Hand-over note after the visit to a mountain haulage contractor.

They supply alpine huts and carry saplings and fence wire into steep forest, where helicopter hours cost too much. They need a battery-powered heavy-lift multirotor drone. We expect to sell 100 a year.

What they asked for:
- 100 kg of payload, hung from one point underneath by a 3/8 inch shackle. Standing on the ground, the craft leaves 600 mm free under that point.
- Take-off mass of 200 kg at most, everything included. Their permit stops there.
- 20 minutes in the air with full payload.
- Their landing spots are 4.2 m across, so the craft must fit inside that with its rotors turning.
- For the road it goes into a van bay 1.25 m by 1.25 m and 1.2 m high. One person makes it ready without tools.
- It must refuse to start if anything that moves for transport isn't locked.
- If one motor stops, it must still come down under control.
- The structure bears three times the load of steady, fully loaded flight.
- Work goes on in rain and snow, from -20 to +50 °C.

They already own battery packs and want to keep them: 66.6 V, 67 Ah, 13.3 kg, 259 x 134 x 196 mm, with a handle 24 mm higher. A ledge 24 mm wide runs along one long side, 8 mm under the top. The other long side has two upright grooves, 14 mm wide and 9 mm deep, 112 mm from its middle. Power sockets sit on top and in both ends. Packs are swapped in the field. For long flights with lighter loads they want to fly on one pack more than usual.

Price decides against two rivals. We should build it for under 20,000 euros without packs. How and where the parts are made is open.

**Design reasoning**

**What 200 kg asks of the rotors**

Fully loaded, the craft needs 200 x 9.81 = 1,962 N of lift. The landing spot limits the rotors, the van limits the arms, and a stopped motor rules out a single rotor per corner.

| Layout | What it gives | Verdict |
|---|---|---|
| Four single rotors | One stopped motor leaves a corner without lift | out |
| Flat ring of eight | 4.2 m across with 200 mm gaps gives 1.02 m rotors, 6.5 m² of disc | eight hinges, latches and harnesses for no more disc |
| Four coaxial pairs | 1,448 mm propellers on a 2,350 mm diagonal, 6.6 m² | chosen |

Each pair lifts 490 N. The ideal power is 490^1.5 / √(2 x 1.225 x 1.65) = 5.4 kW. At three quarters efficiency that is 3.6 kW a motor, or 20 N m at 1,700 rpm. The motors are rated at 22 N m and peak at 35. At 2,200 rpm a pair gives about 830 N and each motor needs about 34 N m.

Each motor leans 3° about its arm. In hover that adds 245 x sin 3° x 1.175 = 15 N m to the rotor's own reaction torque, so yaw answers faster.

**Folding arms that carry lift**

An arm folding downward would swing its lower rotor into the landing gear. At that height a leg stands about 510 mm from the centre, and the rotor would fill 400 to 570 mm. So the arms fold sideways by 140° about an upright bolt, 570 mm out.

Lift then bends the hinge with 490 x 0.605 = 296 N m. If the bolt alone takes three times that over its shear planes, 71 mm apart, each carries 12.5 kN. Around the bolt's M8 thread 62 mm² remain, which gives 202 MPa. Hardened stainless 420 takes it.

The latch sits opposite the pivot. An adjustable stud pulls a lever past dead centre, and a sprung catch holds the lever until a thumb frees it. Two reed switches in series sense the closed hinge and the closed catch, so an open latch or a broken lead bars starting.

The tubes are 60 mm across with 2 mm walls. Bending is worst where the stub leaves its root: 490 x 0.871 x 3 = 1,280 N m over 5,110 mm³ is 250 MPa. Beside the outer tube's cable ports it is about 150 MPa, before any notch effect. The tube's maker must confirm both for his lay-up. An aluminium tube of that size would weigh 1.6 kg more over the four arms. The mass limit decides for carbon.

**Leads through a moving joint**

The leads run inside the tubes and cross the hinge as an upright ribbon, six deep. A former in the hinge holds the folded leads at 27 mm radius, three diameters of the thickest. Folding draws about 41 mm of lead. A slider pulled by two shock cords takes it back, so no loop is left between the closing faces.

**Packs, hook and legs**

Two packs stand side by side in a bay hung from the frame and lift out upward. One plate on both ledges holds them, with two knurled nuts. The payload doesn't hang from the pack tray but from its own beam between the bay's sides. With 981 N on two screws 48 mm apart in a 276 mm span, the beam sees 56 N m, or 44 MPa beside the screw holes. Three times that is 132 MPa, and 7075-T6 yields at about 500. The eye's 15 mm plate fits the 17 mm jaw of a 3/8 inch shackle.

The legs put the arms 885 mm up, which leaves 681 mm under the load eye. A holder on each side takes a further pack on its end. One of them has a fused outlet.

**Power without one weak lead**

Each pack feeds its own copper bars, at least 96 mm² in section between the screw holes, and ties join the two sets. Every speed controller has its own 150 A fuse and its own signal lead. There is no contactor that could open in flight. The pack plugs are the disconnect, and are pulled before work at the rotors.

**Materials and processes at 100 craft a year**

| Pieces | Material | Process, and what it asks |
|---|---|---|
| Frame beams | 6061 box | sawn; ends milled inside for an even glue line |
| Corner blocks, motor bases, bells | 6061 | milled or turned |
| Hinges, latch levers, blade clamps | 7075 | milled; inside corners rounded for the cutter |
| Arm tubes, blades | carbon | bought; tubes cut and drilled to order |
| Pod halves | 6061 | extruded, then seat and faces milled |
| Gear sockets | A356 | cast; rounded roots |
| Gear hoops | 6061 tube, 28 x 3 | bent soft, then aged |
| Bay sides, tray, decks, holders | 5052 | laser-cut and bent |
| Shells, pod caps, fan covers | PC-ABS, glass-filled nylon | moulded; draft and even walls |
| Clips, board housings, formers | PA12 | printed; no tool |
| Bus bars | copper | laser-cut, tapped, tinned |

Cost settles two of these. Arms moulded in one piece with their hinges would save glue joints, but need carbon moulds; stock tube needs a saw and a drill jig. The 800 pod halves a year share one profile, so little metal is cut away.

Motor kits, 6004 bearings, controllers, avionics, plugs and fasteners are bought too.

**Building and servicing it**

The frame comes first, then boards, gear, bay and holders. Each arm is built and wired on the bench. It then slides into its corner block, plugs itself in and is held by four M6 screws; it comes off the same way. Avionics, shells and propellers follow, and packs come last. In each motor, the shaft is pressed through the upper bearing against a sleeve before the lower bearing goes in, so no press loads the balls.

**Check against the brief**

| Target | Verdict |
|---|---|
| 100 kg payload | missed by about 1 kg, as the permit leaves 99 kg with two packs; lift is to be tested; 20 of 22 N m in hover is a thin margin |
| 200 kg at take-off | missed by about 1 kg with full payload, leads included; see below |
| 20 minutes loaded | missed: 8.9 kWh at about 32 kW, motor and controller losses included, lasts 17 minutes to empty |
| 4.2 m landing spot | met, 3.80 m over the tips |
| 600 mm under the hook | met, 681 mm |
| Van bay | met, about 1.1 x 1.1 x 1.07 m |
| One person, no tools | missed so far; latches, blades and packs need none, but nobody lifts 74 kg out of a van alone, and a ramp or trolley is still to be designed |
| No start unlocked | to be tested for the arms, with two switches each; missed for the folding blades, which aren't sensed and are swung out by spin; each blade needs a lock set by hand, and each motor a sensor in its mount that reads both locks through a bored shaft and keeps the arm's latch loop open until they are set; this adds to a mass that is already over the limit |
| One motor stopped | to be tested; two arms at 415 N and two at 566 N hold the weight, but the lone motor runs above its rated torque and yaw control is unproven; its heating during the descent and the yaw balance must be worked out first |
| Three times the load | to be tested; tubes, pivot and load beam are worked, glue joints aren't and must be before the test |
| Rain, -20 to +50 °C | to be tested, above all the motors' heat in hover at +50 °C, ice on the blades and water in the plugs |
| Their own packs, swapped in the field | to be tested; two hand nuts hold them, and the pack rails are 7 mm thick and leave 1.5 mm at each end, where 8 mm would leave only 0.5 mm, which tolerances can use up; a 1 mm foam strip on each rail cuts the packs' play to 0.5 mm at each end, and gives way to a long one; across, the tray's 270 mm leave 2 mm for both packs together, to be checked with the contractor's own |
| One pack more | missed; the holder with the outlet takes it, but its lead is still to be designed: plugs, route and a section for about 160 A, a third of the current; payload drops to 83 kg |
| 20,000 euros | not costed, nor compared with the two rivals; that needs quotes for bought and made parts; stock tubes, bought blades, extruded pods and printed clips serve it |

The weak spots come from my own choices and stay open:
- **Mass.** The budget is 86.6 kg with two packs. Adding up the pieces gives about 97 kg, and the leads add about 4 kg, of which 17 m at 16 mm² weigh 3.2 kg. That makes 201 kg with full payload, 1 kg over the permit before the blades have locks. Where this comes off has still to be worked out; until then two packs lift 99 kg at most. That is also why a third pack can't cure the endurance at full payload. A question for the contractor: would 83 kg on three packs do, where 13.4 kWh last 25 minutes to empty? That makes 101 + 13.3 + 83 = 197.3 kg and leaves 2.7 kg for the blade locks, their sensors and the third pack's lead. With a fifth of the charge kept back it is just 20 minutes at sea level, but 18 at 2,000 m, where thin air takes a tenth more power. So the load must also follow from how high they fly, which I have to ask, and a loaded flight must confirm it, with cold packs too.
- **Balance.** A third pack sits 292 mm off centre and shifts the balance by about 19 mm. The pairs on that side then lift 2% more, which the loaded flight must include.
- **Landing gear.** It comes off by screws, not by hand.
- **Transport clips.** These are printed nylon and need a rough-road test.

The model below still has blades without locks or sensors and no lead for a third pack. I won't release it until the blades lock and are sensed, the third pack has its lead and the contractor has agreed to the lighter load.

design.py (build123d, millimetres) builds the pieces and their assembly, and ends with product, the parts list, where each made piece names the folder of its shop programs. Its other words: bodies: what moves as one, the first standing still; joins: how the copies of a body hold; joints: a tree, each at 0 in the pose drawn; stops: copies that meet at the end of a range; springs: their two ends; cables: drawn only; order: each copy with the way it comes from, and how far; show: about six seconds of the product at work; carries: the load of its use; yearly: how many are made in a year; spec: the ratings, loads, sizes and flows of such a product; drives: what moves each axis; tools: tool points with their payload; balances: it walks, flies, swims or balances. Part 1 of 5:

FILE: design.py
"""Heavy-lift coaxial quadcopter: four folding arms, eight 57 inch rotors, 100 kg of payload. The nose points to -y."""

import math

from build123d import *


# ---- Layout. A station is a distance along an arm from the middle of the frame; heights are taken from the arms' plane.
DECK = 885  # the arms' plane above the floor
REACH = 2350 / 2
PROPELLER = 1448
BEARINGS = (225, 315, 45, 135)  # of the arms: front left, front right, rear right, rear left
LEAN = 3  # of each motor about its arm, to help in yaw
SENSE = (-1, 1, -1, 1)  # of each upper rotor, 1 anticlockwise from above; the lower one turns against it
PARKED = ((78, 76.5), (99, 97.5), (95, 95), (78, 83))  # upper and lower propeller against its arm

# ---- Frame
BEAM_AT, BEAM_W, BEAM_H, BEAM_WALL, BEAM_END = 185, 30, 80, 3, 128
BEAM_SCREWS = (90, 113)
TAIL_SCREW = sum(BEAM_SCREWS) / 2
ROOT, BLOCK_W, BLOCK_H, BLOCK_BACK = 284, 88, 90, 229
FINGER_END, FINGER_GAP, FINGER_ROOT = 78, 54, 224
MOUTH_WALL, MOUTH_R, MOUTH_L, MOUTH_LEAD = 2.5, 5.5, 52, 0.5  # each end of a beam is milled to size inside, so the glue line doesn't hang on the extrusion's scatter
SLEEVE_D, SLEEVE_END, BORE_FLOOR = 68, 240, 233
COUPLER_T, COUPLER_D, COUPLER_L, COUPLER_SCREWS = 4.5, 40, 20, [(0, -30), (0, 30)]  # the arm's socket: its flange, and the nose that enters the arm's plug
ARM_PLUG_END, WELL = 282, 3  # each lead is sealed in a well of its plug
FLANGE_T, RING_D, RING_L, ROOT_SCREW = 12, 70, 8, 34
ROOT_PIN, DOWEL_D, ROOT_PIN_L, ROOT_DOWEL, ROOT_DOWEL_L = 262, 4, 10, 39, 16  # dowels clock the stub and the plug in the root, and the root on the frame
LOOM_WINDOW = (-30, 30, -8, 24)  # the signal leads run inside the cross beams, and leave them here
SOCKET_SCREWS = [(r, v) for r in (228, 258) for v in (-30, 30)]
POST_SCREWS = [(272, v) for v in (-27, 27)]
HANGER_BOLTS = (-55, 0, 55)
HANGER_TUBE, SPACER_TUBE, SPACER_WALL = 10, 8, 1.5  # they keep bolts from crushing the hollow beams
TIE_Z, TIE_CLIPS = 30, (-36, 0, 36)  # the ties are clipped to the side beams' outer walls; the middle clip shields them from the keeper's end
PAIR_R, P_CLIP_W, P_CLIP_T, P_CLIP_SCREW = 9.7, 14, 2.5, 18  # a clip for two power leads

# ---- Arms
TUBE_D, TUBE_WALL, BOND = 60, 2, 0.1
TUBE_SEAT, TUBE_BORE, PILOT_PLAY = SLEEVE_END + 3, TUBE_D + 2 * BOND, 0.06
HINGE, PIVOT_Y, FOLD = 570, 26, 140
HINGE_HALF, EAR_IN, EAR_OUT, KNUCKLE_R, CABLE_BORE = 35, 36, 45, 13, 52
INNER_END, INNER_HEAD, INNER_SEAT, INNER_BOLT, CLOCK_D = -104, -56, -28, -46, 5.1
OUTER_SEAT, OUTER_BOLT, COLLAR_FROM, OUTER_END, HINGE_BACK = 32, 56, 72, 96, 33
COLLARS = ((80, 79), (75, 86), (69, OUTER_END))  # diameter, and how far out it runs
PIVOT_D, BUSH_D, LATCH_PIN_D = 12, 14, 10
ANCHOR, LEVER_PIN = (-32, -46.8), (66, -48.5)  # the latch link's two pins
KEEPER_X, KEEPER_Y, LEVER_HALF, LINK_GAP, LUG_HALF = 47.5, -53, 20, 4.7, 16
NOSE_Y, NOSE_R, HORN_Y, HORN_IN, HORN_R, HORN_LEAN = -47.3, 4.5, -63, 12.5, 45, 17  # two horns on the keeper arch over the lever's nose
LEVER_END, LEVER_WEB, LEVER_BACK, LEVER_WAIST, NOSE_RELIEF, RELIEF_D = 6, -56, -62, 10.5, (46, -51.3), 6.5
CATCH_FRONT, CATCH_TRAVEL, CATCH_BARB, CATCH_LEG, CATCH_TAB = -5, 2.5, 2.3, -36.5, -68
CATCH_GUIDES, CATCH_SPRING, CATCH_POCKET = [(-57.5, s * 12) for s in (-1, 1)], (-58.8, 0), 5.5
CATCH_STUDS, STUD_L, STUD_D, GUIDE_L, GUIDE_D = [(-10, s * 11) for s in (-1, 1)], 16, 5, 8, 4
LINK_L = math.dist(ANCHOR, LEVER_PIN)
LINK_SLANT = math.degrees(math.atan2(LEVER_PIN[1] - ANCHOR[1], LEVER_PIN[0] - ANCHOR[0]))
LINK_AF, PIN_FLAT, LEVER_SWING, LINK_SWING = 8, 4, 90.5, 89
LINK_SET, LINK_THREAD = 2, 8  # the free thread by which the latch is tightened, and the whole thread
SENSOR_AT, LOCK_SENSOR, LOCK_MAGNET = 24, (-4.5, -17), (0, -16)  # one reed switch senses the shut hinge, a second in series the shut catch
RIBBON_Y, GUIDE_SLOT, GUIDE_T, GUIDE_WALL = -2, (12, 50), 12, 2  # the leads cross the hinge as an upright ribbon
GATE_FLAT = 0.8  # a flat on the guide's rim keeps the gate's stub off the tube
FORMER_AT, FORMER_R, FORMER_TOP, WINDOW_Y, WINDOW_HALF = (-13.2, 30.8), 22.5, 42, 10, 25  # folding lays the ribbon round a former in the knuckles' window
SLIDER_AT, SLIDER_L, CORD_Y, CORD_D = 658, 14, 13, 4  # two shock cords keep it taut by a slider in the outer tube
BACK_POCKETS, BACK_POCKET_T = (34, 66, 14, 31), 3  # in the outer hinge's back: from and to along the arm, from and to in height
CLIP_AT, CLIP_W, CLIP_EAR, CLIP_JAW, CLIP_LIP, BAND_AT, BAND_W, BAND_D = -117, 22, 37, 11, 1.9, 112, 26, 68
ESC_AT, ESC_SEAT, SADDLES, SADDLE_W, ESC_SCREW, PINCH_SCREW = 1006, 44, (-49, 34), 14, 25, 39
PORT_L, PORT_W = 52, 34  # cable ports under the controllers
PORT_AT = ESC_AT + sum(SADDLES) / 2
POD_HALF, POD_TOP, POD_IN, POD_SEAT, POD_OUT, POD_BOLT_Z, POD_BOLTS = 55, 57, 20, 27, 39, 50, (-36, 0, 36)
POD_PINCH, POD_PIN_D, POD_PIN_L = 0.15, 6, 70  # the gap that the screws close, and the spring pin through pod and tube
CAP_SCREWS = [(y, z) for y in (-21.5, 21.5) for z in (-29, 29)]
CAP_WALL, CAP_ROOT, STEP_ROOT = 2, 1, 0.5  # inside corners of mouldings: half the wall, and a quarter at low steps and round screw heads
CAP_H, CAP_SEAT, CAP_HALF, CAP_FIELD = 21, 2.5, 37, (10, 40, 16)  # a side field: its depth, and its half heights at the rim and at the front

# ---- Motors
MOTOR_D, CAN_WALL, COVER_D, SHAFT_D, BEARING_D, BEARING_W = 149, 3, 168, 20, 42, 12
BASE_Z, LOWER_BEARING, STATOR_Z, STATOR_H, STATOR_ID, STATOR_D = 65, 68, 80, 25, 96, 136
POST_TOP = STATOR_Z + STATOR_H
CAN_FROM, CAN_TO, BELL_TOP, COVER_TOP, HUB_TOP, HUB_D, PILOT_D = 77, 116, 117.5, 124, 127, 46, 24
MOUNT_SCREWS = [(x * 36 * math.cos(math.radians(54)), y * 36 * math.sin(math.radians(54))) for x in (-1, 1) for y in (-1, 1)]
HUB_SCREWS = [(x * 12, y * 12) for x in (-1, 1) for y in (-1, 1)]
CLIP_GROOVE, CLIP_T, SHIM_T, SHAFT_END = (62.5, 63.8), 1.2, 0.5, 60.5
WAVE_Z = CLIP_GROOVE[0] + CLIP_T + SHIM_T  # the circlip bears on its groove's outer flank, and the shim is chosen to suit
PEG_R, VANES, DOG_AT, DOG_D = 30, 24, 78.5, 13
BLADE_Z, BLADE_PIVOT, EYE_D, EYE_T, WASHER_T, SPRING_H, SHOULDER_D, CLAMP_T = 145, 45, 40, 12, 0.5, 1, 10, 6
JAW_LOW, JAW_HIGH = BLADE_Z - EYE_T / 2 - WASHER_T, BLADE_Z + EYE_T / 2 + WASHER_T + SPRING_H
SHOULDER_L, HEAD_BORE = 25, 16.5  # a blade's screw comes from under the yoke, so that its shoulder crosses both shear planes
CLAMP_TOP = JAW_HIGH + CLAMP_T
SHOULDER_FROM = CLAMP_TOP - SHOULDER_L
BLADE_FOLD, BLADE_EDGE = 110, 1
# A coaxial pair lifts 490 N at 1700 rpm, its share of the 200 kg take-off mass, and 830 N at 2200 rpm
# radius, leading edge, trailing edge, thickness, pitch in degrees, camber in hundredths of the chord
BLADE_ROWS = [(56, 14, -14, 11, 0, 0), (70, 15, -15, 11, 0, 0), (88, 19, -17, 11, 5, 1), (110, 28, -24, 10.5, 13, 3), (135, 37, -37, 10, 19, 4), (165, 43, -49, 9.5, 21, 5),
              (200, 45, -52, 9, 21, 5), (245, 46, -47, 8.5, 19, 5), (300, 45, -41, 8, 17, 5), (365, 42, -35, 7, 15, 5), (435, 39, -30, 6.5, 13, 5), (505, 35, -26, 5.5, 12, 5),
              (575, 31, -23, 5, 11, 5), (635, 27, -20, 4, 10, 5), (680, 23, -18, 3.5, 9, 5), (708, 18, -17, 2.6, 9, 5), (PROPELLER / 2, 7, -16, 2, 9, 5)]

# ---- Landing gear; heights from the floor
GEAR_D, GEAR_WALL, BAR_WALL, GEAR_BEND, SPLAY = 28, 3, 2, 60, 19.5
SKID_Z, SKID_HALF, CROSSBAR_Z, ARCH_RISE, ARCH_FOOT, ARCH_TOP, FOOT_AT = 26, 453, 351, 81, 272, 112, 330
SLOPE = math.tan(math.radians(SPLAY))
RAKE = math.degrees(math.atan(math.sin(math.radians(SPLAY))))  # of a leg within its hoop's plane
LEG_TILT = math.degrees(math.atan(SLOPE * math.sqrt(2)))  # of a leg from upright
SOCKET_Z = DECK - BLOCK_H / 2
SOCKET_D, SOCKET_BORE, SOCKET_L, SOCKET_FLOOR, SOCKET_T, LEG_BOLTS, LEG_BOSS = 38, GEAR_D + 0.2, 104, 16, 7, (54, 88), 20.5
TEE_D, TEE_HALF, TEE_BRANCH, TEE_EARS, TEE_EAR, TEE_BOLTS, BAR_GAP, BAR_VENT = 34, 50, 72, (-36, 36), 22, (42, 60), 21, 140
FOOT_L, FOOT_W, FOOT_SCREWS, FOOT_SEAT = 60, 42, (-20, 19.5), 8

# ---- Side holders
HOLDER_X, HOLDER_W, HOLDER_L, HOLDER_Z, HOLDER_H, HOLDER_T = 212, 160, 228, 428, 204, 2  # a pack stands in it on its end
BRACKET_T, CLAMP_Z, CLAMP_BACK, U_HALF, U_ROD, RAIL_H = 3, (456, 620), 19, 16.5, 5, 36
FLOOR_RIVETS = [(x, s * (HOLDER_L / 2 - 16)) for s in (-1, 1) for x in (-40, 40)]  # from the holder's middle
RAIL_RIVETS, RAIL_Z = (-60, 60), 614
PAD_SIZE, PAD_R, PAD_Y, PAD_Z, STRAP_W, STRAP_L, STRAP_TAB = (24, 120, 10), 4, 60, 95, 25, 175, 1  # pads and strap for that pack

# ---- Battery bay
BAY_X, BAY_T, BAY_BOTTOM, TRAY_Y, TRAY_Z, TRAY_T, TRAY_TOP = 138, 4, -208, 137, -142, 2, -55
BRACE_Z, BRACE_H, BRACE_T, BRACE_SCREWS = -70, 28, 10, [(x, z) for x in (-112, 112) for z in (-8, 8)]
LOAD_W, LOAD_H, LOAD_SCREW, EYE_SCREW, LOAD_PAD, EYE_HOLE, EYE_BAR, EYE_PLATE = 56, 24, 16, 24, 7, 28, 10, 15
EYE_DROP = LOAD_H - LOAD_PAD + EYE_HOLE  # the whole hole lies under the beam
RAIL_AT, RAIL_SCREWS, DUCT_X, DUCT_SCREWS = -70, (-80, 80), 159, (-55, 55)
PACK_SIZE, PACK_Y, LEDGE_Z, KEEPER_T = (259, 134, 196), 67.4, 48, 6
PLUG_AT, POLE_PITCH, PLUG_H, PLUG_DEPTH, OUTLET_AT, OUTLET_SCREWS, OUTLET_CLIP = (-50, -45), 19, 18, 14, (122, -196), (-2, 16), -72

# ---- Boards and avionics
BOARD_SIZE, BOARD_GAP, BOARD_Z = (208, 90, 1.6), 6, -5.5
BOARD_HOLES = [(s * x, y) for s in (-1, 1) for x, y in ((68, -6), (40, 37.5))]
BOARD_BOLTS = [(x, y + BOARD_Z) for x, y in BOARD_HOLES]
BUS_T, BUS_W, BUS_TAB, PLUS_Y, MINUS_Y, LUG_X, FUSE_PITCH = 8, 18, 12, 14, -32, 84, 30
LUG_ROWS = (37.5, 22.5, 7.5, -7.5, -22.5, -37.5)  # plus: tie, upper and lower controller; minus: upper and lower controller, tie
PACK_LUGS, OUTLET_LUGS = ((-16 - POLE_PITCH, PLUS_Y), (-16, MINUS_Y)), ((13, -9), (0, MINUS_Y))  # plus, minus
PLUS_FIXINGS = [(-6, PLUS_Y), *[(s * (LUG_X - FUSE_PITCH), (LUG_ROWS[0] + LUG_ROWS[1]) / 2) for s in (-1, 1)]]  # the first screw of each bar clamps it on the board's feed pad
MINUS_FIXINGS, PAD_FIXINGS = [(14, MINUS_Y), (-66, MINUS_Y), (66, MINUS_Y)], (7, 14)
FEED_AT, FUSE_T, LUG_PALM, LUG_END, PACK_PALM, PACK_END, LUG_RISE = (26, 35), 1, 3, 22, 4.5, 30, 7
HOUSING_SIZE, HOUSING_WALL, HOUSING_FLOOR, HOUSING_SPLIT, LID_TOP, LID_T = (222, 97), 3, 2.5, 17, 26, 2
LID_PILLARS, PILLAR_HOLE, LID_EARS = [(s * 62, -16) for s in (-1, 1)], 8.4, [(s * 80, 53) for s in (-1, 1)]
COMB_AT, COMB_ROWS, COMB_T = LID_EARS[1][0], (63.5, 73.5), 7.5  # housing and lid hold the outlet's leads between them, out of a pack's way
FEED_PINS = (-3.96 / 2, 3.96 / 2)  # JST VH
POWER_D, PACK_D, SIGNAL_D, THIN_D = 9, 11, 4, 3  # leads: 16 mm2, 35 mm2, signals and supplies, switches and data
FLOOR_Z, FLOOR_T, DECK_HALF = -24, 3, 76
HUB_AT, HUB_SIZE, HUB_FEET, HUB_LIFT = (0, -256), (180, 84, 1.6), [(x, y) for x in (-84, -33, 33, 84) for y in (-37, 37)], 6
FC_AT, FC_SIZE, FC_FEET = (0, -16), (54, 44, 22), [(x, y) for x in (-22, 22) for y in (-17, 17)]  # on the hub
SOCKET_COLUMNS, SOCKET_ROWS = (42, 58, 74), (27, 7, -15)  # to the right and to the left of the flight controller
ARM_SOCKETS = [[(s * x, SOCKET_ROWS[row]) for x in SOCKET_COLUMNS] for s, row in ((-1, 1), (1, 1), (1, 0), (-1, 0))]  # of each arm: upper controller, lower controller, latch
HUB_SOCKETS = {name: (s * SOCKET_COLUMNS[k], SOCKET_ROWS[2]) for name, s, k in (("radio A", 1, 0), ("RTK", 1, 2), ("radio B", -1, 0), ("tail supply", -1, 1), ("nose supply", -1, 2))}
RTK_AT, RADIO_AT, SUPPLY_AT, BOX_EARS = (120, -252), (-42, -234), ((-120, -252), (42, -234)), 30  # one power module in the nose, one in the tail
WHIP_AT, WHIP_L = (0, -252), 150  # the radio's lower antenna hangs under the tail, behind the bay
BULKHEAD = [(DECK_HALF, 30, 3), (131, 30, 3), (131, 46), (152, 46, 1), (152, 60, 3), (145, 66.5), (86, 96), (83, 102.5, 2)]  # across and up: it laps the cross beam, and follows the nose shell 1 mm inside it
GLANDS, GLAND_D, GLAND_BORE = [(s * 80, 58) for s in (-1, 1)], 14, 9
TAIL_SCREWS = [(s * TAIL_SCREW, -BEAM_AT) for s in (-1, 1)]

# ---- Shells; each facet passes through three points, and the tail is drawn where the nose is
SHELL_WALL, SHELL_BACK, SHELL_FOOT, SHELL_EDGE, SPINE_STEP = 2.5, -150, FLOOR_Z, 6, 4
NOSE_CROWN = [((0, -150, 110), (90, -150, 110), (0, -205, 106)), ((0, -205, 106), (88, -205, 106), (0, -308, 69)), ((0, -308, 69), (80, -308, 69), (0, -351, 47)), ((0, -351, 47), (80, -351, 47), (0, -335, -24))]
NOSE_FLANK = ((93, -150, 110), (78, -351, 47), (81, -335, -24))
NOSE_CHEEKS = [((70, -351, 47), (68, -335, -24), (147, -320, 38)), ((84, -150, 110), (82, -205, 106), (150, -205, 72)), ((82, -205, 106), (74, -308, 69), (148, -284, 58)),
               ((74, -308, 69), (70, -351, 47), (147, -320, 38)), ((145, -320, 30), (150, -304, -24), (165, -225, 30)), ((146, -300, 52), (150, -205, 74), (167, -225, 46)), ((168, -150, 0), (167, -225, 0), (166, -225, 42))]
NOSE_BAY, BAY_BACK = (60, -20, 24), ((0, -338, 24), (60, -338, 24), (0, -310, -13))  # half width, sill and lintel; back wall
CHEEK_PANEL, PANEL_DEPTH = (94, 134, -60, 13), 6
# A brow overhangs the front: its underside, and the more upright face below it
SPINE_BROW = [((0, -351, 47), (80, -351, 47), (0, -343, 33)), ((0, -343, 33), (80, -343, 33), (0, -335, -24))]
CHEEK_BROW = [((70, -351, 47), (147, -320, 38), (69, -343, 33)), ((69, -343, 33), (68, -335, -24), (147, -312, 24))]
SHOULDER, SHOULDER_H, SHOULDER_SLOPE = (125, 204, -204, -155), 26, 20  # blends each antenna post into its cheek
TAIL_FACETS = [((0, -150, 88), (78, -150, 88), (0, -205, 84)), ((0, -205, 84), (70, -205, 84), (0, -262, 48)), ((0, -263, 48), (70, -263, 48), (0, -265, -24)),
               ((78, -150, 88), (74, -205, 84), (136, -150, 58)), ((74, -205, 84), (66, -262, 48), (136, -196, 55)), ((84, -264, 0), (83, -263, 40), (136, -196, 0)),
               ((136, -150, 0), (136, -196, 0), (135, -196, 40))]
DOME_AT, DOME_D, DOME_TOP, GNSS_Z, GNSS_EARS = (0, -228), 72, 116, 103, 24
POST_AT, POST_H, POST_FOOT, SWITCH_DOWN, DRAFT = 254, 68, 3, 26, 1.5
SHELL_ROOT, POST_ROOT, BOSS_ROOT = 1.3, 1, 0.8  # radii of the inside corners
SHUT_OFF = 3  # the lean of the open edges, beside which the mould's halves shut on each other

CLEAR = {3: 3.4, 4: 4.5, 5: 5.5, 6: 6.6, 8: 9}
PITCH = {3: 0.5, 4: 0.7, 5: 0.8, 6: 1, 8: 1.25}
X, Y, Z = Vector(1, 0, 0), Vector(0, 1, 0), Vector(0, 0, 1)
CUT, KEEP = Mode.SUBTRACT, Mode.INTERSECT
STANDING = (Align.CENTER, Align.CENTER, Align.MIN)
BOTH = (-1, 1)


# ---- Sketches and features
def outline(*corners):
    """A face through corners (x, y), or (x, y, radius) where they are rounded."""
    edges, marks = [], []
    for before, corner, after in zip((corners[-1], *corners), corners, (*corners[1:], corners[0])):
        at, radius = Vector(*corner[:2]), corner[2] if len(corner) > 2 else 0
        back, on = (Vector(*before[:2]) - at).normalized(), (Vector(*after[:2]) - at).normalized()
        half = math.radians(back.get_angle(on)) / 2
        leg = radius / math.tan(half)
        marks.append((at + back * leg, at + (back + on).normalized() * (radius / math.sin(half) - radius) if radius else None, at + on * leg))
    for (start, middle, end), following in zip(marks, (*marks[1:], marks[0])):
        if middle is not None:
            edges.append(Edge.make_three_point_arc(start, middle, end))
        if (following[0] - end).length > 1e-6:
            edges.append(Edge.make_line(end, following[0]))
    return Face(Wire(edges))


def rect(x0, x1, y0, y1, radius=0):
    return outline((x0, y0, radius), (x1, y0, radius), (x1, y1, radius), (x0, y1, radius))


def disc(d, x=0, y=0):
    return Face(Wire.make_circle(d / 2, Plane((x, y, 0))))


def slot(start, end, width):
    run = Vector(*end) - Vector(*start)
    return Pos(*start) * Rot(0, 0, math.degrees(math.atan2(run.Y, run.X))) * rect(-width / 2, run.length + width / 2, -width / 2, width / 2, width / 2)


def hexagon(flats):
    return outline(*[polar(flats / math.sqrt(3), 60 * k) for k in range(6)])


def sector(inner, outer, bearing, span, spoke, radius):
    """A window between two radii and two spokes of that width, span degrees apart, with round corners."""
    with BuildSketch() as window:
        Circle(outer)
        Circle(inner, mode=CUT)
        apex = Vector(*polar(spoke / 2 / math.sin(math.radians(span / 2)), bearing))
        add(outline(*[tuple(apex + Vector(*polar(r, bearing + a)))[:2] for r, a in ((0, 0), (3 * outer, -span / 2), (3 * outer, span / 2))]), mode=KEEP)
        fillet([v for v in window.vertices() if v.Y or v.X < 0], radius)
    return window.face()


def polar(radius, degrees):
    return radius * math.cos(math.radians(degrees)), radius * math.sin(math.radians(degrees))


def mirrored(*corners):
    """The corners of one side, followed by their twins across the sketch's y axis."""
    return [*corners, *[(-c[0], *c[1:]) for c in corners[::-1]]]


def pad(faces, axis, start, end, mode=Mode.ADD, at=Location()):
    """Extrudes sketches from start to end along an axis. They are drawn in (y, z) for x, (x, z) for y and (x, y) for z."""
    plane, way = {"x": (Plane.YZ, X), "y": (Plane.XZ, Y), "z": (Plane.XY, Z)}[axis]
    low, high = sorted((start, end))
    place = at * Pos(way * low) * plane.location
    extrude([place * face for face in (faces if isinstance(faces, list) else [faces])], amount=high - low, dir=Plane(at).from_local_coords(way) - at.position, mode=mode)


def drafted(faces, plane, height, mode=Mode.ADD, angle=DRAFT):
    """Extrudes sketches from a plane, narrowing as they go."""
    for face in faces if isinstance(faces, list) else [faces]:
        extrude(plane.location * face, amount=abs(height), dir=plane.z_dir * math.copysign(1, height), taper=angle, mode=mode)


def spin(profile, mode=Mode.ADD, at=Location()):
    """Revolves a profile of (radius, z) about z."""
    revolve(at * Plane.XZ.location * outline(*profile), Axis(at.position, Plane(at).z_dir), mode=mode)


def holes(spots, axis, start, end, d, at=Location()):
    pad([disc(d, *spot) for spot in spots], axis, start, end, CUT, at)


def standing(spots, axis, at, way):
    """Places at spots on a face, with z along an axis (way 1) or against it (way -1)."""
    point = {"x": lambda a, b: (at, a, b), "y": lambda a, b: (a, at, b), "z": lambda a, b: (a, b, at)}[axis]
    return [facing(point(*spot), {"x": X, "y": Y, "z": Z}[axis] * way) for spot in spots]


def bored(spots, axis, start, end, d, lead=0.5, at=Location()):
    """Holes with a lead-in chamfer at their start."""
    depth = abs(end - start)
    for rim in standing(spots, axis, start, math.copysign(1, start - end)):
        spin([(0, 0), (d / 2 + lead, 0), (d / 2, -lead), (d / 2, -depth), (0, -depth)], CUT, at * rim)


def spigot(axis, start, end, d, lead=0.5):
    """A pilot on the axis, with a lead-in chamfer at its end."""
    length = abs(end - start)
    spin([(0, 0), (d / 2, 0), (d / 2, length - lead), (d / 2 - lead, length), (0, length)], at=standing([(0, 0)], axis, start, math.copysign(1, end - start))[0])


def tapped(spots, axis, start, end, size, at=Location()):
    """Blind threads from start to end; the core drill runs on for two and a half pitches."""
    holes(spots, axis, start, end, size, at)
    holes(spots, axis, start, end + math.copysign(2.5 * PITCH[size], end - start), round(size - PITCH[size], 1), at)


def flange(start, end, angle, thickness, radius, face, cuts=()):
    """Bends a flange up from the edge start-end of a sheet that lies on z = 0, left of that edge. The face is drawn along the edge and away from the bend."""
    run = Vector(*end) - Vector(*start)
    edge = Pos(*start) * Rot(0, 0, math.degrees(math.atan2(run.Y, run.X)))
    crown = Pos(0, 0, thickness + radius)
    revolve(edge * Plane.XZ.location * rect(0, run.length, 0, thickness), Axis((edge * crown).position, -run), angle)
    leaf = edge * crown * Rot(-angle, 0, 0) * crown.inverse() * Pos(0, 0, thickness) * Rot(180, 0, 0)
    pad(face, "z", 0, thickness, at=leaf)
    if cuts:
        pad(list(cuts), "z", 0, thickness, CUT, leaf)
    return leaf


def notches(part, least=30):
    """Its sharp inside corners: the edges at which the skin turns by that many degrees or more."""
    normals = {}
    for face in part.faces():
        for edge in face.edges():
            normals.setdefault(edge, []).append(face.normal_at(edge @ 0.5))
    return ShapeList(edge for edge, sides in normals.items() if sides[0].get_angle(sides[-1]) > least and sides[0].cross(sides[-1]).dot(edge % 0.5) < 0)


def seen(place, *points):
    """Where points lie in the coordinates of a place."""
    return [Plane(place).to_local_coords(Vector(p)) for p in points]


def facing(point, way):
    """A place at a point, with its z along a way."""
    return Plane(Vector(point), z_dir=Vector(way)).location


def on_diagonal(x, y):
    """A point of the frame's rear right corner, as station and offset of that arm."""
    return (x + y) / math.sqrt(2), (y - x) / math.sqrt(2)


def leg_at(z):
    """How far out a leg's middle is, in x and in y, at that height above the floor."""
    return SKID_HALF - SLOPE * (z - SKID_Z)


def on_leg(z, side=1):
    """A place on a leg in its hoop's plane: y up the leg, z out of the plane."""
    return Pos(side * leg_at(z), (z - SKID_Z) / math.cos(math.radians(SPLAY))) * Rot(0, 0, side * RAKE)


HOOP = Pos(0, -SKID_HALF, SKID_Z) * Rot(90 - SPLAY, 0, 0)
SOCKET_AT = leg_at(SOCKET_Z) * math.sqrt(2)
DOWN_LEG = Rot(0, 180 - LEG_TILT, 0)  # in a socket: z down the leg, x toward the frame's middle
MOUNT_TILT = Pos(0, 0, POD_TOP) * Rot(LEAN, 0, 0) * Pos(0, 0, -POD_TOP)
FOLDED = Pos(0, PIVOT_Y) * Rot(0, 0, FOLD) * Pos(0, -PIVOT_Y)


# ---- Frame
def mouth(play=0):
    """The section of a beam's milled end, less a play all round."""
    half, top = BEAM_W / 2 - MOUTH_WALL - play, BEAM_H / 2 - MOUTH_WALL - play
    return rect(-half, half, -top, top, MOUTH_R - play)


def make_corner_block():
    """Takes an arm's root, and holds the socket that the arm plugs into. Two pairs of fingers are bonded and screwed into the beams; the gear's socket is screwed under it."""
    inside, outside = BEAM_AT - BEAM_W / 2 + MOUTH_WALL + BOND, BEAM_AT + BEAM_W / 2 - MOUTH_WALL - BOND
    side = [(ROOT, -BLOCK_W / 2, 2), (*on_diagonal(outside, outside - BLOCK_W / math.sqrt(2)), 11), (*on_diagonal(outside, FINGER_END), 3), (*on_diagonal(inside, FINGER_END), 3),
            (*on_diagonal(inside, BLOCK_BACK * math.sqrt(2) - inside), 11)]
    here, top = Pos(-ROOT, 0, 0), BLOCK_H / 2
    round_finger = Pos(BEAM_AT, 0) * (rect(-BEAM_W, BEAM_W, -BLOCK_H, BLOCK_H) - mouth(BOND)).face()
    with BuildPart() as block:
        pad(outline(*side, *[(r, -v, c) for r, v, c in side[::-1]]), "z", -top, top, at=here)
        for axis in "xy":
            pad(round_finger, axis, 0, BEAM_END, CUT, here * Rot(0, 0, -45))
        pad(rect(-BEAM_AT, BEAM_AT, -FINGER_GAP / 2, FINGER_GAP / 2), "x", 0, FINGER_ROOT, CUT, here)
        bored([(0, 0)], "x", ROOT, BORE_FLOOR, SLEEVE_D, 1, here)
        holes([(0, 0)], "x", 0, ROOT, CABLE_BORE, here)
        holes(COUPLER_SCREWS, "x", BLOCK_BACK, BORE_FLOOR, CLEAR[3], here)
        tapped([(y * ROOT_SCREW, z * ROOT_SCREW) for y in BOTH for z in BOTH], "x", 0, -15, 6)
        holes([(ROOT_DOWEL, 0)], "x", 0, -ROOT_DOWEL_L / 2 - 2, DOWEL_D)
        holes([on_diagonal(*p) for at in BEAM_SCREWS for p in ((BEAM_AT, at), (at, BEAM_AT))], "z", -top, top, 5, here)
        holes([on_diagonal(BEAM_AT, TAIL_SCREW), on_diagonal(TAIL_SCREW, BEAM_AT)], "z", 0, top, 3, here)
        tapped(SOCKET_SCREWS, "z", -top, 11 - top, 6, here)
        tapped(POST_SCREWS, "z", top, top - 8, 4, here)
    return block.part


def beam():
    pad(rect(-BEAM_W / 2, BEAM_W / 2, -BEAM_H / 2, BEAM_H / 2, 0.5), "x", -BEAM_END, BEAM_END)
    pad(rect(BEAM_WALL - BEAM_W / 2, BEAM_W / 2 - BEAM_WALL, BEAM_WALL - BEAM_H / 2, BEAM_H / 2 - BEAM_WALL), "x", -BEAM_END, BEAM_END, CUT)
    for s in BOTH:
        pad(mouth(), "x", s * BEAM_END, s * (BEAM_END - MOUTH_L), CUT)
        drafted(mouth(-MOUTH_LEAD), Plane.YZ.offset(s * BEAM_END), -s * MOUTH_LEAD, CUT, 45)
    holes([(s * x, 0) for s in BOTH for x in BEAM_SCREWS], "z", -BEAM_H, BEAM_H, CLEAR[5])


def truss(count, pitch=30, half=27):
    """Triangular windows, points up and down in turn"""
    return [outline((x - pitch + 6, s * half, 4.5), (x + pitch - 6, s * half, 4.5), (x, -s * half, 4.5)) for k in range(count) for x, s in [((k - (count - 1) / 2) * pitch, (-1) ** k)]]


def make_cross_beam():
    with BuildPart() as bar:
        beam()
        pad(rect(*LOOM_WINDOW, 8), "y", -BEAM_W, 0, CUT)
        holes(BOARD_BOLTS, "y", -BEAM_W, 0, CLEAR[4])
        holes(BOARD_BOLTS, "y", 0, BEAM_W, SPACER_TUBE + 0.2)
        holes([(x, 0) for x, _ in TAIL_SCREWS], "z", 0, BEAM_H, CLEAR[3])
    return bar.part


def make_side_beam():
    with BuildPart() as bar:
        beam()
        pad(truss(5), "y", 0, BEAM_W, CUT)
        holes([(x, 0) for x in HANGER_BOLTS], "z", -BEAM_H, 0, CLEAR[6])
        holes([(x, 0) for x in HANGER_BOLTS], "z", 0, BEAM_H, HANGER_TUBE + 0.2)
        holes([(x, TIE_Z - P_CLIP_SCREW) for x in TIE_CLIPS], "y", -BEAM_W, 0, 4)
    return bar.part


def make_lead_clip():
    """Arches over a pair of power leads, and is held by one screw."""
    r, foot = PAIR_R + P_CLIP_T, -P_CLIP_SCREW - 6
    with BuildPart() as clip:
        pad(outline((foot, 0), (r, 0), (r, PAIR_R + r, r), (-r, PAIR_R + r, r), (-r, P_CLIP_T, 1), (foot, P_CLIP_T, 1)), "x", -P_CLIP_W / 2, P_CLIP_W / 2)
        pad(slot((0, 0), (0, PAIR_R), 2 * PAIR_R), "x", -P_CLIP_W, P_CLIP_W, CUT)
        holes([(0, -P_CLIP_SCREW)], "z", 0, P_CLIP_T, CLEAR[4])
    return clip.part


HANGER_L, SPACER_L = BEAM_H - BEAM_WALL, BEAM_W - BEAM_WALL + BOARD_GAP


def make_hanger_sleeve():
    """Stands on the beam's lower wall"""
    return make_ring(HANGER_TUBE - 2 * SPACER_WALL, HANGER_TUBE, HANGER_L)


def make_board_spacer():
    """Stands on the beam's outer wall"""
    return make_ring(SPACER_TUBE - 2 * SPACER_WALL, SPACER_TUBE, SPACER_L)


# ---- Arms
def make_arm_root():
    half = BLOCK_W / 2
    with BuildPart() as root:
        pad(rect(-half, half, -half, half, 11), "x", 0, FLANGE_T)
        pad(disc(RING_D), "x", FLANGE_T, FLANGE_T + RING_L)
        spigot("x", 0, SLEEVE_END - ROOT, SLEEVE_D - PILOT_PLAY, 1)
        bored([(0, 0)], "x", FLANGE_T + RING_L, TUBE_SEAT - ROOT, TUBE_BORE, 1)
        holes([(0, 0)], "x", SLEEVE_END - ROOT, 0, CABLE_BORE)
        holes([(y * ROOT_SCREW, z * ROOT_SCREW) for y in BOTH for z in BOTH], "x", 0, FLANGE_T, CLEAR[6])
        holes([(ROOT_PIN - ROOT, 0)], "y", -half, half, DOWEL_D)
        holes([(ROOT_DOWEL, 0)], "x", 0, FLANGE_T, DOWEL_D + 0.1)
    return root.part


# Heights of the leads in the ribbon: both plus, then both minus; the controllers' signals; the latch switches' lead lies in the middle
POWER_WAYS, SIGNAL_WAYS = (15.8, 6.6, -6.6, -15.8), (22.7, -22.7)


def ribbon(y=0):
    """The room that the leads of both controllers take."""
    inner, outer = POWER_WAYS[1], POWER_WAYS[0]
    return [slot((y, s * start), (y, s * end), d + 0.2) for s in BOTH for start, end, d in ((inner, outer, POWER_D), (outer, SIGNAL_WAYS[0], SIGNAL_D))]


def make_ribbon_slider():
    """The leads are bonded in it with silicone. Folding draws it 41 toward the hinge; its cords pull it back with 45 N, so no slack stays between the butt faces"""
    r, rib = TUBE_D / 2 - TUBE_WALL - 1, POWER_D / 2 + 3
    with BuildPart() as slider:
        pad([rect(RIBBON_Y - rib, RIBBON_Y + rib, -r, r), rect(-r, r, -CORD_D - 1, CORD_D + 1)], "x", 0, SLIDER_L)
        spin([(0, 0), (r - 1, 0), (r, 2), (r, SLIDER_L - 2), (r - 1, SLIDER_L), (0, SLIDER_L)], KEEP, Plane.YZ.location)
        pad(ribbon(RIBBON_Y), "x", 0, SLIDER_L, CUT)
        holes([(s * CORD_Y, 0) for s in BOTH], "x", 0, SLIDER_L, CORD_D + 0.2)
    return slider.part


def make_cable_former():
    """Fills the window between the knuckles, round the pivot bolt. The folded leads lie on it at a radius of 27, three diameters of the thickest."""
    back, floor, half = INNER_SEAT + 4 + BOND, WINDOW_Y + BOND, WINDOW_HALF - BOND
    with BuildPart() as former:
        pad(disc(2 * FORMER_R, *FORMER_AT), "z", -half, half)
        pad(outline((back, floor), (KNUCKLE_R, floor), (KNUCKLE_R, FORMER_TOP), (-8, FORMER_TOP, 10), (back, HINGE_BACK)), "z", -half, half, KEEP)
        pad(rect(back, 40, -half, half, 8.5), "y", 0, 2 * FORMER_TOP, KEEP)
        pad([rect(x0, x1, z - 6, z + 6, 1.5) for x0, x1 in ((-20, -11), (-8.5, 0.5)) for z in (-14.5, 0, 14.5)], "y", PIVOT_Y + PIVOT_D / 2 + 2.5, FORMER_TOP, CUT)
        pad([rect(-20, -11, z - 6, z + 6, 1.5) for z in (-14.5, 0, 14.5)], "y", WINDOW_Y + 6, FORMER_TOP, CUT)
        bored([(0, PIVOT_Y)], "z", half, -half, PIVOT_D + 0.6, 0.3)
    return former.part


def make_cable_guide():
    """In the tube's end on each side of the hinge: the ribbon slides in its slot, clear of the bore's edges, the pivot and the butt faces"""
    width, height = GUIDE_SLOT
    r, waist = TUBE_D / 2 - TUBE_WALL - BOND, Plane.XY.offset(GUIDE_T / 2)
    flat = r - GATE_FLAT
    with BuildSketch() as pockets:
        Circle(r - GUIDE_WALL)
        add(rect(flat - GUIDE_WALL, r, -r, r), mode=CUT)
        with Locations((RIBBON_Y, 0)):
            Rectangle(width + 2 * GUIDE_WALL + 1, 2 * r, mode=CUT)
        fillet(pockets.vertices().filter_by(lambda v: abs(v.Y) > 1), 1)
    with BuildPart() as guide:
        for s in BOTH:
            drafted(disc(2 * r), waist, s * GUIDE_T / 2, angle=0.6)
        pad(outline((flat, GUIDE_T / 2), (flat - 0.1, 0), (r + 1, 0), (r + 1, GUIDE_T), (flat - 0.1, GUIDE_T)), "y", -r, r, CUT)
        for s in BOTH:
            drafted(slot((RIBBON_Y, (width - height) / 2), (RIBBON_Y, (height - width) / 2), width), waist, s * GUIDE_T / 2, CUT, -3)
        fillet([edge for face in guide.faces().filter_by(Plane.XY) for wire in face.inner_wires() for edge in wire.edges()], 1.5)
        for s in BOTH:
            drafted(list(pockets.faces()), waist.offset(s * GUIDE_T / 2), s * (GUIDE_WALL - GUIDE_T) / 2, CUT, 1)
    return guide.part


STUB_L = HINGE + INNER_SEAT - TUBE_SEAT
ARM_FROM = HINGE + OUTER_SEAT
ARM_L = REACH + POD_HALF - ARM_FROM


def make_stub_tube():
    """Both tubes are stock carbon tube, which its maker grinds, cuts to length and drills in a jig."""
    with BuildPart() as tube:
        pad(disc(TUBE_D), "x", 0, STUB_L)
        holes([(0, 0)], "x", 0, STUB_L, TUBE_D - 2 * TUBE_WALL)
        holes([(ROOT_PIN - TUBE_SEAT, 0)], "y", -TUBE_D, TUBE_D, DOWEL_D + 0.1)
        holes([(HINGE + INNER_BOLT - TUBE_SEAT, 0)], "z", -TUBE_D, TUBE_D, CLOCK_D)
    return tube.part


def port(grown=0):
    return rect(-PORT_L / 2 - grown, PORT_L / 2 + grown, -PORT_W / 2 - grown, PORT_W / 2 + grown, 10 + grown)


def make_port_grommet():
    """Lines a cable port"""
    with BuildPart() as grommet:
        pad(port(3), "z", 0, TUBE_D)
        holes([(0, 0)], "x", -PORT_L, PORT_L, TUBE_D)
        pad(port(), "z", 0, TUBE_D)
        pad(port(-1.5), "z", 0, TUBE_D, CUT)
        pad(disc(TUBE_D + 3), "x", -PORT_L, PORT_L, KEEP)
        holes([(0, 0)], "x", -PORT_L, PORT_L, TUBE_D - 2 * TUBE_WALL - 1)
    return grommet.part


def make_arm_tube():
    with BuildPart() as tube:
        pad(disc(TUBE_D), "x", 0, ARM_L)
        holes([(0, 0)], "x", 0, ARM_L, TUBE_D - 2 * TUBE_WALL)
        holes([(OUTER_BOLT - OUTER_SEAT, 0)], "z", -TUBE_D, TUBE_D, CLOCK_D)
        holes([(REACH - ARM_FROM, 0)], "y", -TUBE_D, TUBE_D, POD_PIN_D)
        pad(Pos(PORT_AT - ARM_FROM, 0) * port(), "z", -TUBE_D, TUBE_D, CUT)
    return tube.part


def make_inner_hinge():
    """On the stub: two knuckles for the pivot on one side, two lugs for the latch on the other."""
    half, low, high = HINGE_HALF, PIVOT_Y - KNUCKLE_R, PIVOT_Y + KNUCKLE_R
    with BuildPart() as hinge:
        pad(outline((INNER_HEAD, -half), (0, -half), (0, low, 6.5), (KNUCKLE_R, low, 6.5), (KNUCKLE_R, high, KNUCKLE_R), (-8, high, 10), (-18, half - 1, 11), (INNER_HEAD, half - 1)), "z", -half, half)
        pad(disc(2 * half - 3), "x", INNER_END, INNER_HEAD)
        pad(outline((INNER_HEAD, 1 - half), (INNER_HEAD, -half), (ANCHOR[0] - 9, -56, 6), (ANCHOR[0] + 10, -56, 8), (ANCHOR[0] + 10, -half, 6.5), (-10, -half), (-10, 1 - half)), "z", -LUG_HALF, LUG_HALF)
        pad(rect(ANCHOR[0] - LINK_AF / math.sqrt(3), 10, -LINK_GAP, LINK_GAP, 4.1), "y", -60, -half, CUT)
        pad(rect(INNER_SEAT + 4, 40, -WINDOW_HALF, WINDOW_HALF, 8.5), "y", WINDOW_Y, 45, CUT)
        for s in BOTH:
            pad(rect(INNER_HEAD + 4, INNER_SEAT - 1, s * 24 - 7, s * 24 + 7, 4.5), "y", 28, 45, CUT)
            pad(rect(INNER_HEAD + 5, -9, -60, -24, 6.5), "z", s * 25, s * half, CUT)
            pad(rect(-36, -8, -17, 4, 6.5), "z", s * (half - 2), s * half, CUT)
        bored([(0, 0)], "x", INNER_END, INNER_SEAT, TUBE_BORE, 1)
        holes([(0, 0)], "x", INNER_END, KNUCKLE_R, CABLE_BORE)
        pad(slot((-15, 15), (-SENSOR_AT, SENSOR_AT), 9), "x", -5, 0, CUT)
        bored([(0, PIVOT_Y)], "z", half, -half, BUSH_D)
        bored([ANCHOR], "z", LUG_HALF, -LUG_HALF, LATCH_PIN_D, 0.3)
        holes([(INNER_BOLT, 0)], "z", -half, half, 5)
        holes(CATCH_STUDS, "y", -half, -10, 4)
        holes([LOCK_SENSOR], "y", -half, 0, 6.1)
    return hinge.part


def make_outer_hinge():
    """On the arm: two ears that straddle the knuckles, a window for the cables, and the keeper that the latch hooks under."""
    half, low, high = HINGE_HALF, PIVOT_Y - KNUCKLE_R, PIVOT_Y + KNUCKLE_R
    knee = NOSE_Y - HORN_R * math.tan(math.radians(HORN_LEAN / 2))
    tip = KEEPER_X + (knee - HORN_Y) * math.tan(math.radians(HORN_LEAN))
    with BuildPart() as hinge:
        pad(rect(0, COLLAR_FROM, -half, HINGE_BACK), "z", -half, half)
        for s in BOTH:
            ear = outline((-KNUCKLE_R, low, KNUCKLE_R), (8, low, 9), (36, -16, 9), (COLLAR_FROM - 9, -16, 6.5), (COLLAR_FROM, -22), (COLLAR_FROM, HINGE_BACK), (COLLAR_FROM - 14, high, 12), (-KNUCKLE_R, high, KNUCKLE_R))
            pad(ear, "z", s * half, s * EAR_OUT)
            pad(outline((20, s * EAR_OUT), (36, s * EAR_OUT, 60), (COLLAR_FROM, s * (EAR_OUT - 4)), (COLLAR_FROM, s * 60), (20, s * 60)), "y", -60, 60, CUT)
            pad(rect(9, COLLAR_FROM - 6, -60, -24, 6.5), "z", s * 25, s * half, CUT)
        pad(rect(0, 90, -EAR_IN, EAR_IN), "y", HINGE_BACK, 45, CUT)
        pad([rect(*BACK_POCKETS[:2], *sorted(s * z for z in BACK_POCKETS[2:]), 4.5) for s in BOTH], "y", HINGE_BACK - BACK_POCKET_T, HINGE_BACK, CUT)
        for d, end in COLLARS:
            pad(disc(d), "x", COLLAR_FROM, end)
        pad(outline((10, 1 - half), (10, -half), (22, -half, 11), (KEEPER_X - 8, HORN_Y, 3), (tip, HORN_Y, 1.5), (KEEPER_X, knee, HORN_R), (KEEPER_X, -half, 6.5), (60, -half), (60, 1 - half)), "z", -LEVER_HALF, LEVER_HALF)
        pad(rect(0, COLLAR_FROM - 5, -HORN_IN, HORN_IN), "y", HORN_Y, KEEPER_Y, CUT)
        pad(rect(0, COLLAR_FROM - 5, -7, 7), "y", -60, -half, CUT)
        pad(rect(-40, OUTER_SEAT - 4, -EAR_IN, EAR_IN, 8.5), "y", 6, 45, CUT)
        for s in BOTH:
            pad(outline((32, high - 10, 6.5), (32, 4, 6.5), (43, -10, 6.5), (COLLAR_FROM - 5, -10, 6.5), (COLLAR_FROM - 5, high - 10, 6.5)), "z", s * EAR_IN, s * EAR_OUT, CUT)
        bored([(0, 0)], "x", OUTER_END, OUTER_SEAT, TUBE_BORE, 1)
        holes([(0, 0)], "x", 0, OUTER_END, CABLE_BORE)
        holes([(-SENSOR_AT, SENSOR_AT)], "x", 0, 3, 6.1)
        bored([(0, PIVOT_Y)], "z", EAR_OUT, -EAR_OUT, PIVOT_D)
        holes([(OUTER_BOLT, 0)], "z", -EAR_OUT, EAR_OUT, 5)
    return hinge.part


PIVOT_PROFILE = [(0, 4), (9.5, 4), (10, 3.5), (10, 0), (PIVOT_D / 2 - 0.02, 0), (PIVOT_D / 2 - 0.02, 1.3 - 2 * EAR_OUT), (PIVOT_D / 2 - 1.02, 0.3 - 2 * EAR_OUT), (0, 0.3 - 2 * EAR_OUT)]
PIVOT_THREAD = 17

def make_pivot_bolt():
    """A hardened and ground sleeve bolt, closed by an M8 screw."""
    with BuildPart() as bolt:
        spin(PIVOT_PROFILE)
        tapped([(0, 0)], "z", PIVOT_PROFILE[-1][1], PIVOT_PROFILE[-1][1] + PIVOT_THREAD, 8)
        holes([(x, 0) for x in (-6.5, 6.5)], "z", 4, 2, 3)  # for a pin spanner
    return bolt.part


def make_latch_lever():
    """Its nose swings in under the keeper's horns, draws the arm shut from 2 degrees ajar, and ends a millimetre inside the link's line, so the link's pull holds it."""
    x, y = LEVER_PIN
    here, under, over = Pos(-x, -y), NOSE_Y + NOSE_R, NOSE_Y - NOSE_R
    with BuildPart() as lever:
        pad(outline((LEVER_END, KEEPER_Y), (KEEPER_X, KEEPER_Y), (KEEPER_X, under, NOSE_R), (x - 10, under, 3.1), (x - 5, y + 9, 4), (x + 9, y + 9, 9), (x + 9, LEVER_BACK, 9), (LEVER_END, LEVER_BACK, 1)),
            "z", -LEVER_HALF, LEVER_HALF, at=here)
        holes([NOSE_RELIEF], "z", -LEVER_HALF, LEVER_HALF, RELIEF_D, here)
        for s in BOTH:
            pad(rect(KEEPER_X - 16, KEEPER_X + 8, 2 * LEVER_BACK, over, 3.1), "z", s * LEVER_WAIST, s * LEVER_HALF, CUT, here)
        pad(rect(LEVER_END - 1, x + 10, -LINK_GAP, LINK_GAP), "y", LEVER_WEB, 0, CUT, here)
        pad(rect(x - 4.5, x + 20, -LINK_GAP, LINK_GAP, 3.1), "y", LEVER_BACK, 0, CUT, here)
        pad(rect(LEVER_END + 4, KEEPER_X - 19, 4 - LEVER_HALF, LEVER_HALF - 4, 3.1), "y", LEVER_BACK, LEVER_BACK + 1.5, CUT, here)
        bored([(0, 0)], "z", LEVER_HALF, -LEVER_HALF, LATCH_PIN_D, 0.3)
        tapped(CATCH_GUIDES, "x", LEVER_END, LEVER_END + 8, 3, here)
    return lever.part


def latch_pin_profile(half, stock=0):
    r, lead = LATCH_PIN_D / 2 - 0.025 + stock, 0.5 + stock
    return [(0, half), (r - lead, half), (r, half - lead), (r, lead - half), (r - lead, -half), (0, -half)]


def latch_pin(half, d, flats):
    with BuildPart() as pin:
        spin(latch_pin_profile(half))
        for s in flats:
            pad(rect(-6, 6, -LINK_GAP, LINK_GAP), "x", s * PIN_FLAT, s * 6, CUT)
        holes([(0, 0)], "x", -6, 6, d)
    return pin.part


def make_anchor_pin():
    return latch_pin(LUG_HALF, 5, [1])


def make_lever_pin():
    return latch_pin(LEVER_HALF, CLEAR[5], BOTH)


CATCH_BACK, CATCH_SEAT = LEVER_END - CATCH_TRAVEL, LEVER_END - GUIDE_L


def make_latch_catch():
    """Slides on the lever's end. Its square barbs hook under the heads of two studs on the fixed hinge, and only the thumb on its tab frees them."""
    hook, tip = 0.2 - HINGE_HALF - STUD_L, CATCH_FRONT - CATCH_BARB
    with BuildPart() as catch:
        pad(outline((CATCH_FRONT, CATCH_TAB, 1.5), (CATCH_FRONT + 4, CATCH_TAB, 1.5), (CATCH_BACK, LEVER_BACK), (CATCH_BACK, CATCH_LEG, 1), (-CATCH_BACK, CATCH_LEG, 1), (-CATCH_BACK, hook + 7),
                    (tip, hook + 0.8), (tip, hook), (CATCH_FRONT, hook)), "z", -LEVER_HALF, LEVER_HALF)
        pad(rect(KEEPER_Y, 0, -LINK_GAP - 1, LINK_GAP + 1), "x", tip, CATCH_BACK, CUT)
        holes(CATCH_GUIDES, "x", CATCH_FRONT, CATCH_SEAT, 7.4)
        holes(CATCH_GUIDES, "x", CATCH_SEAT, CATCH_BACK, GUIDE_D + 0.4)
        holes([CATCH_SPRING], "x", CATCH_BACK, CATCH_BACK - CATCH_POCKET, SPRING_D + 0.6)
        holes([LOCK_MAGNET], "y", CATCH_LEG, CATCH_LEG - 3, 4.2)
    return catch.part


SPRING_D, SPRING_WIRE, SPRING_COILS, SPRING_FREE, SPRING_L = 5, 0.5, 5, 11.5, CATCH_POCKET + CATCH_TRAVEL


def make_catch_spring():
    """4 N as fitted, 7 N under the thumb"""
    return make_ring(SPRING_D - 2 * SPRING_WIRE, SPRING_D, SPRING_L)


def collar_half():
    """Half of the clip's collar, on the +y side of the stub."""
    pad(disc(TUBE_D + 9), "x", -CLIP_W / 2, CLIP_W / 2)
    pad(rect(-CLIP_W / 2, CLIP_W / 2, -CLIP_EAR - 7, CLIP_EAR + 7, 7), "y", 0, 9)
    pad(rect(-50, 0.5, -50, 50), "x", -CLIP_W, CLIP_W, CUT)
    holes([(0, s * CLIP_EAR) for s in BOTH], "y", 9, 30, 10.5)
    holes([(0, s * CLIP_EAR) for s in BOTH], "y", 0, 9, CLEAR[5])


def make_arm_clip():
    """Holds the folded arm by its rubber band, against about 85 N at the pod; band and jaws give on the way in."""
    jaw = Pos(-CLIP_AT, 0) * FOLDED * Pos(BAND_AT, 0)
    r, half = BAND_D / 2, CLIP_W / 2
    near, far, near_in, far_in = [tuple((jaw * Pos(x, y)).position)[:2] for y in (r + 4, 16) for x in (-half, half)]
    lips = [(y, s * z) for s in BOTH for y, z in ((6, r + CLIP_JAW), (-18, r + CLIP_JAW - 2), (-22, r + 1.5), (-12, r - CLIP_LIP), (6, r - CLIP_LIP))[::s]]
    with BuildPart() as clip:
        collar_half()
        pad(outline((-half, 18), (half, 18), (half, 46, 10), near, near_in, far_in, far, (-half, 56, 30)), "z", -27, 27)
        pad([rect(y0, y1, z - 7.2, z + 7.2, 2) for z in (-17, 0, 17) for y0, y1 in ((37, 56), (58.5, 78))], "x", -40, 60, CUT)
        pad([outline(*lips[:5]), outline(*lips[5:]), disc(BAND_D + 2 * CLIP_JAW, 6) & rect(6, 60, -50, 50)], "x", -half, half, at=jaw)
        holes([(0, 0)], "x", -40, 40, BAND_D, jaw)
        holes([(0, 0)], "x", -40, 40, TUBE_D)
    return clip.part


def make_clip_cap():
    with BuildPart() as cap:
        collar_half()
        holes([(0, 0)], "x", -40, 40, TUBE_D)
    return cap.part


def make_arm_band():
    with BuildPart() as band:
        pad(disc(BAND_D), "x", -BAND_W / 2, BAND_W / 2)
        holes([(0, 0)], "x", -BAND_W, BAND_W, TUBE_D)
    return band.part


def make_controller_saddle():
    """Half a clamp ring with a seat for a controller; one ear is drilled clear and the other tapped."""
    half = SADDLE_W / 2
    with BuildPart() as saddle:
        pad(outline(*mirrored((PINCH_SCREW + 5, 0.4), (PINCH_SCREW + 5, 8, 1), (32.8, 8, 3.1), (30, 24, 4), (30, ESC_SEAT), (20, ESC_SEAT), (18, 33.5, 4.5))), "x", -half, half)
        holes([(0, 0)], "x", -half, half, TUBE_D)
        holes([(0, PINCH_SCREW)], "z", 0, 9, CLEAR[4])
        holes([(0, -PINCH_SCREW)], "z", 0, 9, 4)
        tapped([(0, s * ESC_SCREW) for s in BOTH], "z", ESC_SEAT, ESC_SEAT - 12, 4)
    return saddle.part


def pod_section(stock=0):
    """Stock is left in the tube's seat and on the faces that meet the mounts' ribs."""
    side = [(12, 33), (POD_IN - stock, 35), (POD_IN - stock, POD_TOP), (POD_OUT - 2, POD_TOP), (POD_OUT - 2, 46, 3), (29, 22, 6)]
    return outline(*side, (38, 0, 34), *[(y, -z, *r) for y, z, *r in side[::-1]]) - disc(TUBE_D - 2 * stock)


def make_pod_half():
    """Two of them are drawn onto the tube by screws in the ribs of both motor mounts; gussets stand between the screws."""
    with BuildPart() as pod:
        pad(pod_section().face(), "x", -POD_HALF, POD_HALF)
        pad([rect(x - 15.5, x + 15.5, s * 46 - 25, s * 46 + 25, 4.5) for x in POD_BOLTS for s in BOTH], "y", POD_SEAT, POD_OUT, CUT)
        holes([(x, s * POD_BOLT_Z) for x in POD_BOLTS for s in BOTH], "y", POD_IN, POD_OUT, CLEAR[6])
        holes([(0, 0)], "y", 0, POD_OUT, POD_PIN_D)
        tapped([spot for spot in CAP_SCREWS if spot[0] > 0], "x", POD_HALF, POD_HALF - 9, 4)
    return pod.part


def cap_hull(wall):
    """A faceted lid that slopes in at top and bottom."""
    def section(x, side, top):
        side, top = side - 1.5 * wall, top - wall
        return Plane.YZ.offset(x) * outline(*mirrored((side - 7, -top), (side, 7 - top), (side, top - 7), (side - 7, top)))

    with BuildPart() as lid:
        loft([section(0, CAP_HALF, POD_TOP - 1), section(4 - wall / 2, CAP_HALF - 0.1, POD_TOP - 1.2), section(15 - wall / 2, CAP_HALF - 0.5, 38), section(CAP_H - wall, 26 + wall, 29 + wall / 2)], ruled=True)
        if wall:
            fillet(lid.edges().filter_by(lambda edge: edge.center().X > 0.1), CAP_ROOT)
        drafted([disc(8 + 2 * wall, *spot) for spot in CAP_SCREWS], Plane.YZ.offset(0 if wall else CAP_SEAT), CAP_H, CUT, -DRAFT)
    return lid.part


def cap_fields():
    """A sunk field in each side leaves a raised band round the front."""
    depth, rim, front = CAP_FIELD
    with BuildPart() as fields:
        pad(outline((0, -rim), (depth, -front), (depth, front), (0, rim)), "y", -POD_TOP, POD_TOP)
        pad(outline((0, 1.5 - CAP_HALF), (depth, 1.3 - CAP_HALF), (depth, CAP_HALF - 1.3), (0, CAP_HALF - 1.5)), "z", -POD_TOP, POD_TOP, CUT)
    return fields.part


def cap_body():
    """With a raised panel on each slope."""
    hull = cap_hull(0)
    with BuildPart() as panels:
        add(Pos(1.5, 0, 0) * hull)
        pad([outline(*mirrored((16, s * 53), (8, s * 41))) for s in BOTH], "x", 0, CAP_H, KEEP)
    return hull + panels.part


def make_pod_cap():
    with BuildPart() as cap:
        add(cap_body())
        add(cap_fields(), mode=CUT)
        fillet(notches(cap.part), STEP_ROOT)
        add(cap_hull(CAP_WALL), mode=CUT)
        fillet(notches(cap.part), CAP_ROOT)
        holes(CAP_SCREWS, "x", 0, CAP_SEAT, CLEAR[4])
    return cap.part


# ---- Motors and propellers
def make_motor_mount():
    """A wedge that leans the motor, centres it, and shuts its lower bearing in."""
    level = MOUNT_TILT.inverse()
    with BuildPart() as mount:
        pad(rect(-48, 48, -40, 40, 14), "z", POD_TOP - 5, BASE_Z)
        pad(rect(-60, 60, -60, 60), "z", 40, POD_TOP, CUT, level)
        pad([Pos(0, s * (POD_IN - POD_PINCH - 5)) * rect(-45, 45, -5, 5, 2) for s in BOTH], "z", POD_BOLT_Z - 7, POD_TOP, at=level)
        spigot("z", BASE_Z, LOWER_BEARING, BEARING_D - PILOT_PLAY)
        holes([(0, 0)], "z", SHAFT_END - 1, LOWER_BEARING, 35)
        holes([(x, POD_BOLT_Z) for x in POD_BOLTS], "y", -POD_IN, POD_IN, 6, level)
        for x, y in MOUNT_SCREWS:
            seat = mount_seat(y)
            spin([(0, seat - 1.2), (7.92, seat - 1.2), (3.3, seat + 3.42), (3.3, BASE_Z), (0, BASE_Z)], CUT, Pos(x, y))
    return mount.part


def mount_seat(y):
    """Height of a mount screw's head, sunk under the wedge's face."""
    return round(POD_TOP - y * math.tan(math.radians(LEAN)) + 0.5, 1)


SEAT_R = BEARING_D / 2 - 0.01  # N7, for the 6004 bearings
BASE_PROFILE = [(SEAT_R + 0.5, BASE_Z), (MOTOR_D / 2 - 2, BASE_Z), (MOTOR_D / 2, BASE_Z + 2), (MOTOR_D / 2, CAN_FROM - 3), (STATOR_ID / 2 + 2, CAN_FROM - 3), (STATOR_ID / 2 + 2, STATOR_Z),
                (STATOR_ID / 2 - 0.03, STATOR_Z), (STATOR_ID / 2 - 0.03, POST_TOP - 1), (STATOR_ID / 2 - 1.03, POST_TOP), (SEAT_R + 0.5, POST_TOP), (SEAT_R, POST_TOP - 0.5),
                (SEAT_R, POST_TOP - BEARING_W), (18, POST_TOP - BEARING_W), (18, LOWER_BEARING + BEARING_W), (SEAT_R, LOWER_BEARING + BEARING_W), (SEAT_R, BASE_Z + 0.5)]


def make_motor_base():
    """The post carries both bearings and the stator; cooling air and the phase leads come in through the windows."""
    with BuildPart() as base:
        spin(BASE_PROFILE)
        pad([sector(STATOR_ID / 2 + 3, MOTOR_D / 2 - 3, 60 * k, 60, 6, 6.5) for k in range(6)], "z", BASE_Z, STATOR_Z, CUT)
        pad([sector(25, STATOR_ID / 2 - 3, 90 * k, 72 if k % 2 else 108, 12, 6.5) for k in range(4)], "z", BASE_Z + 3, POST_TOP, CUT)
        tapped(MOUNT_SCREWS, "z", BASE_Z, BASE_Z + 16, 6)
    return base.part
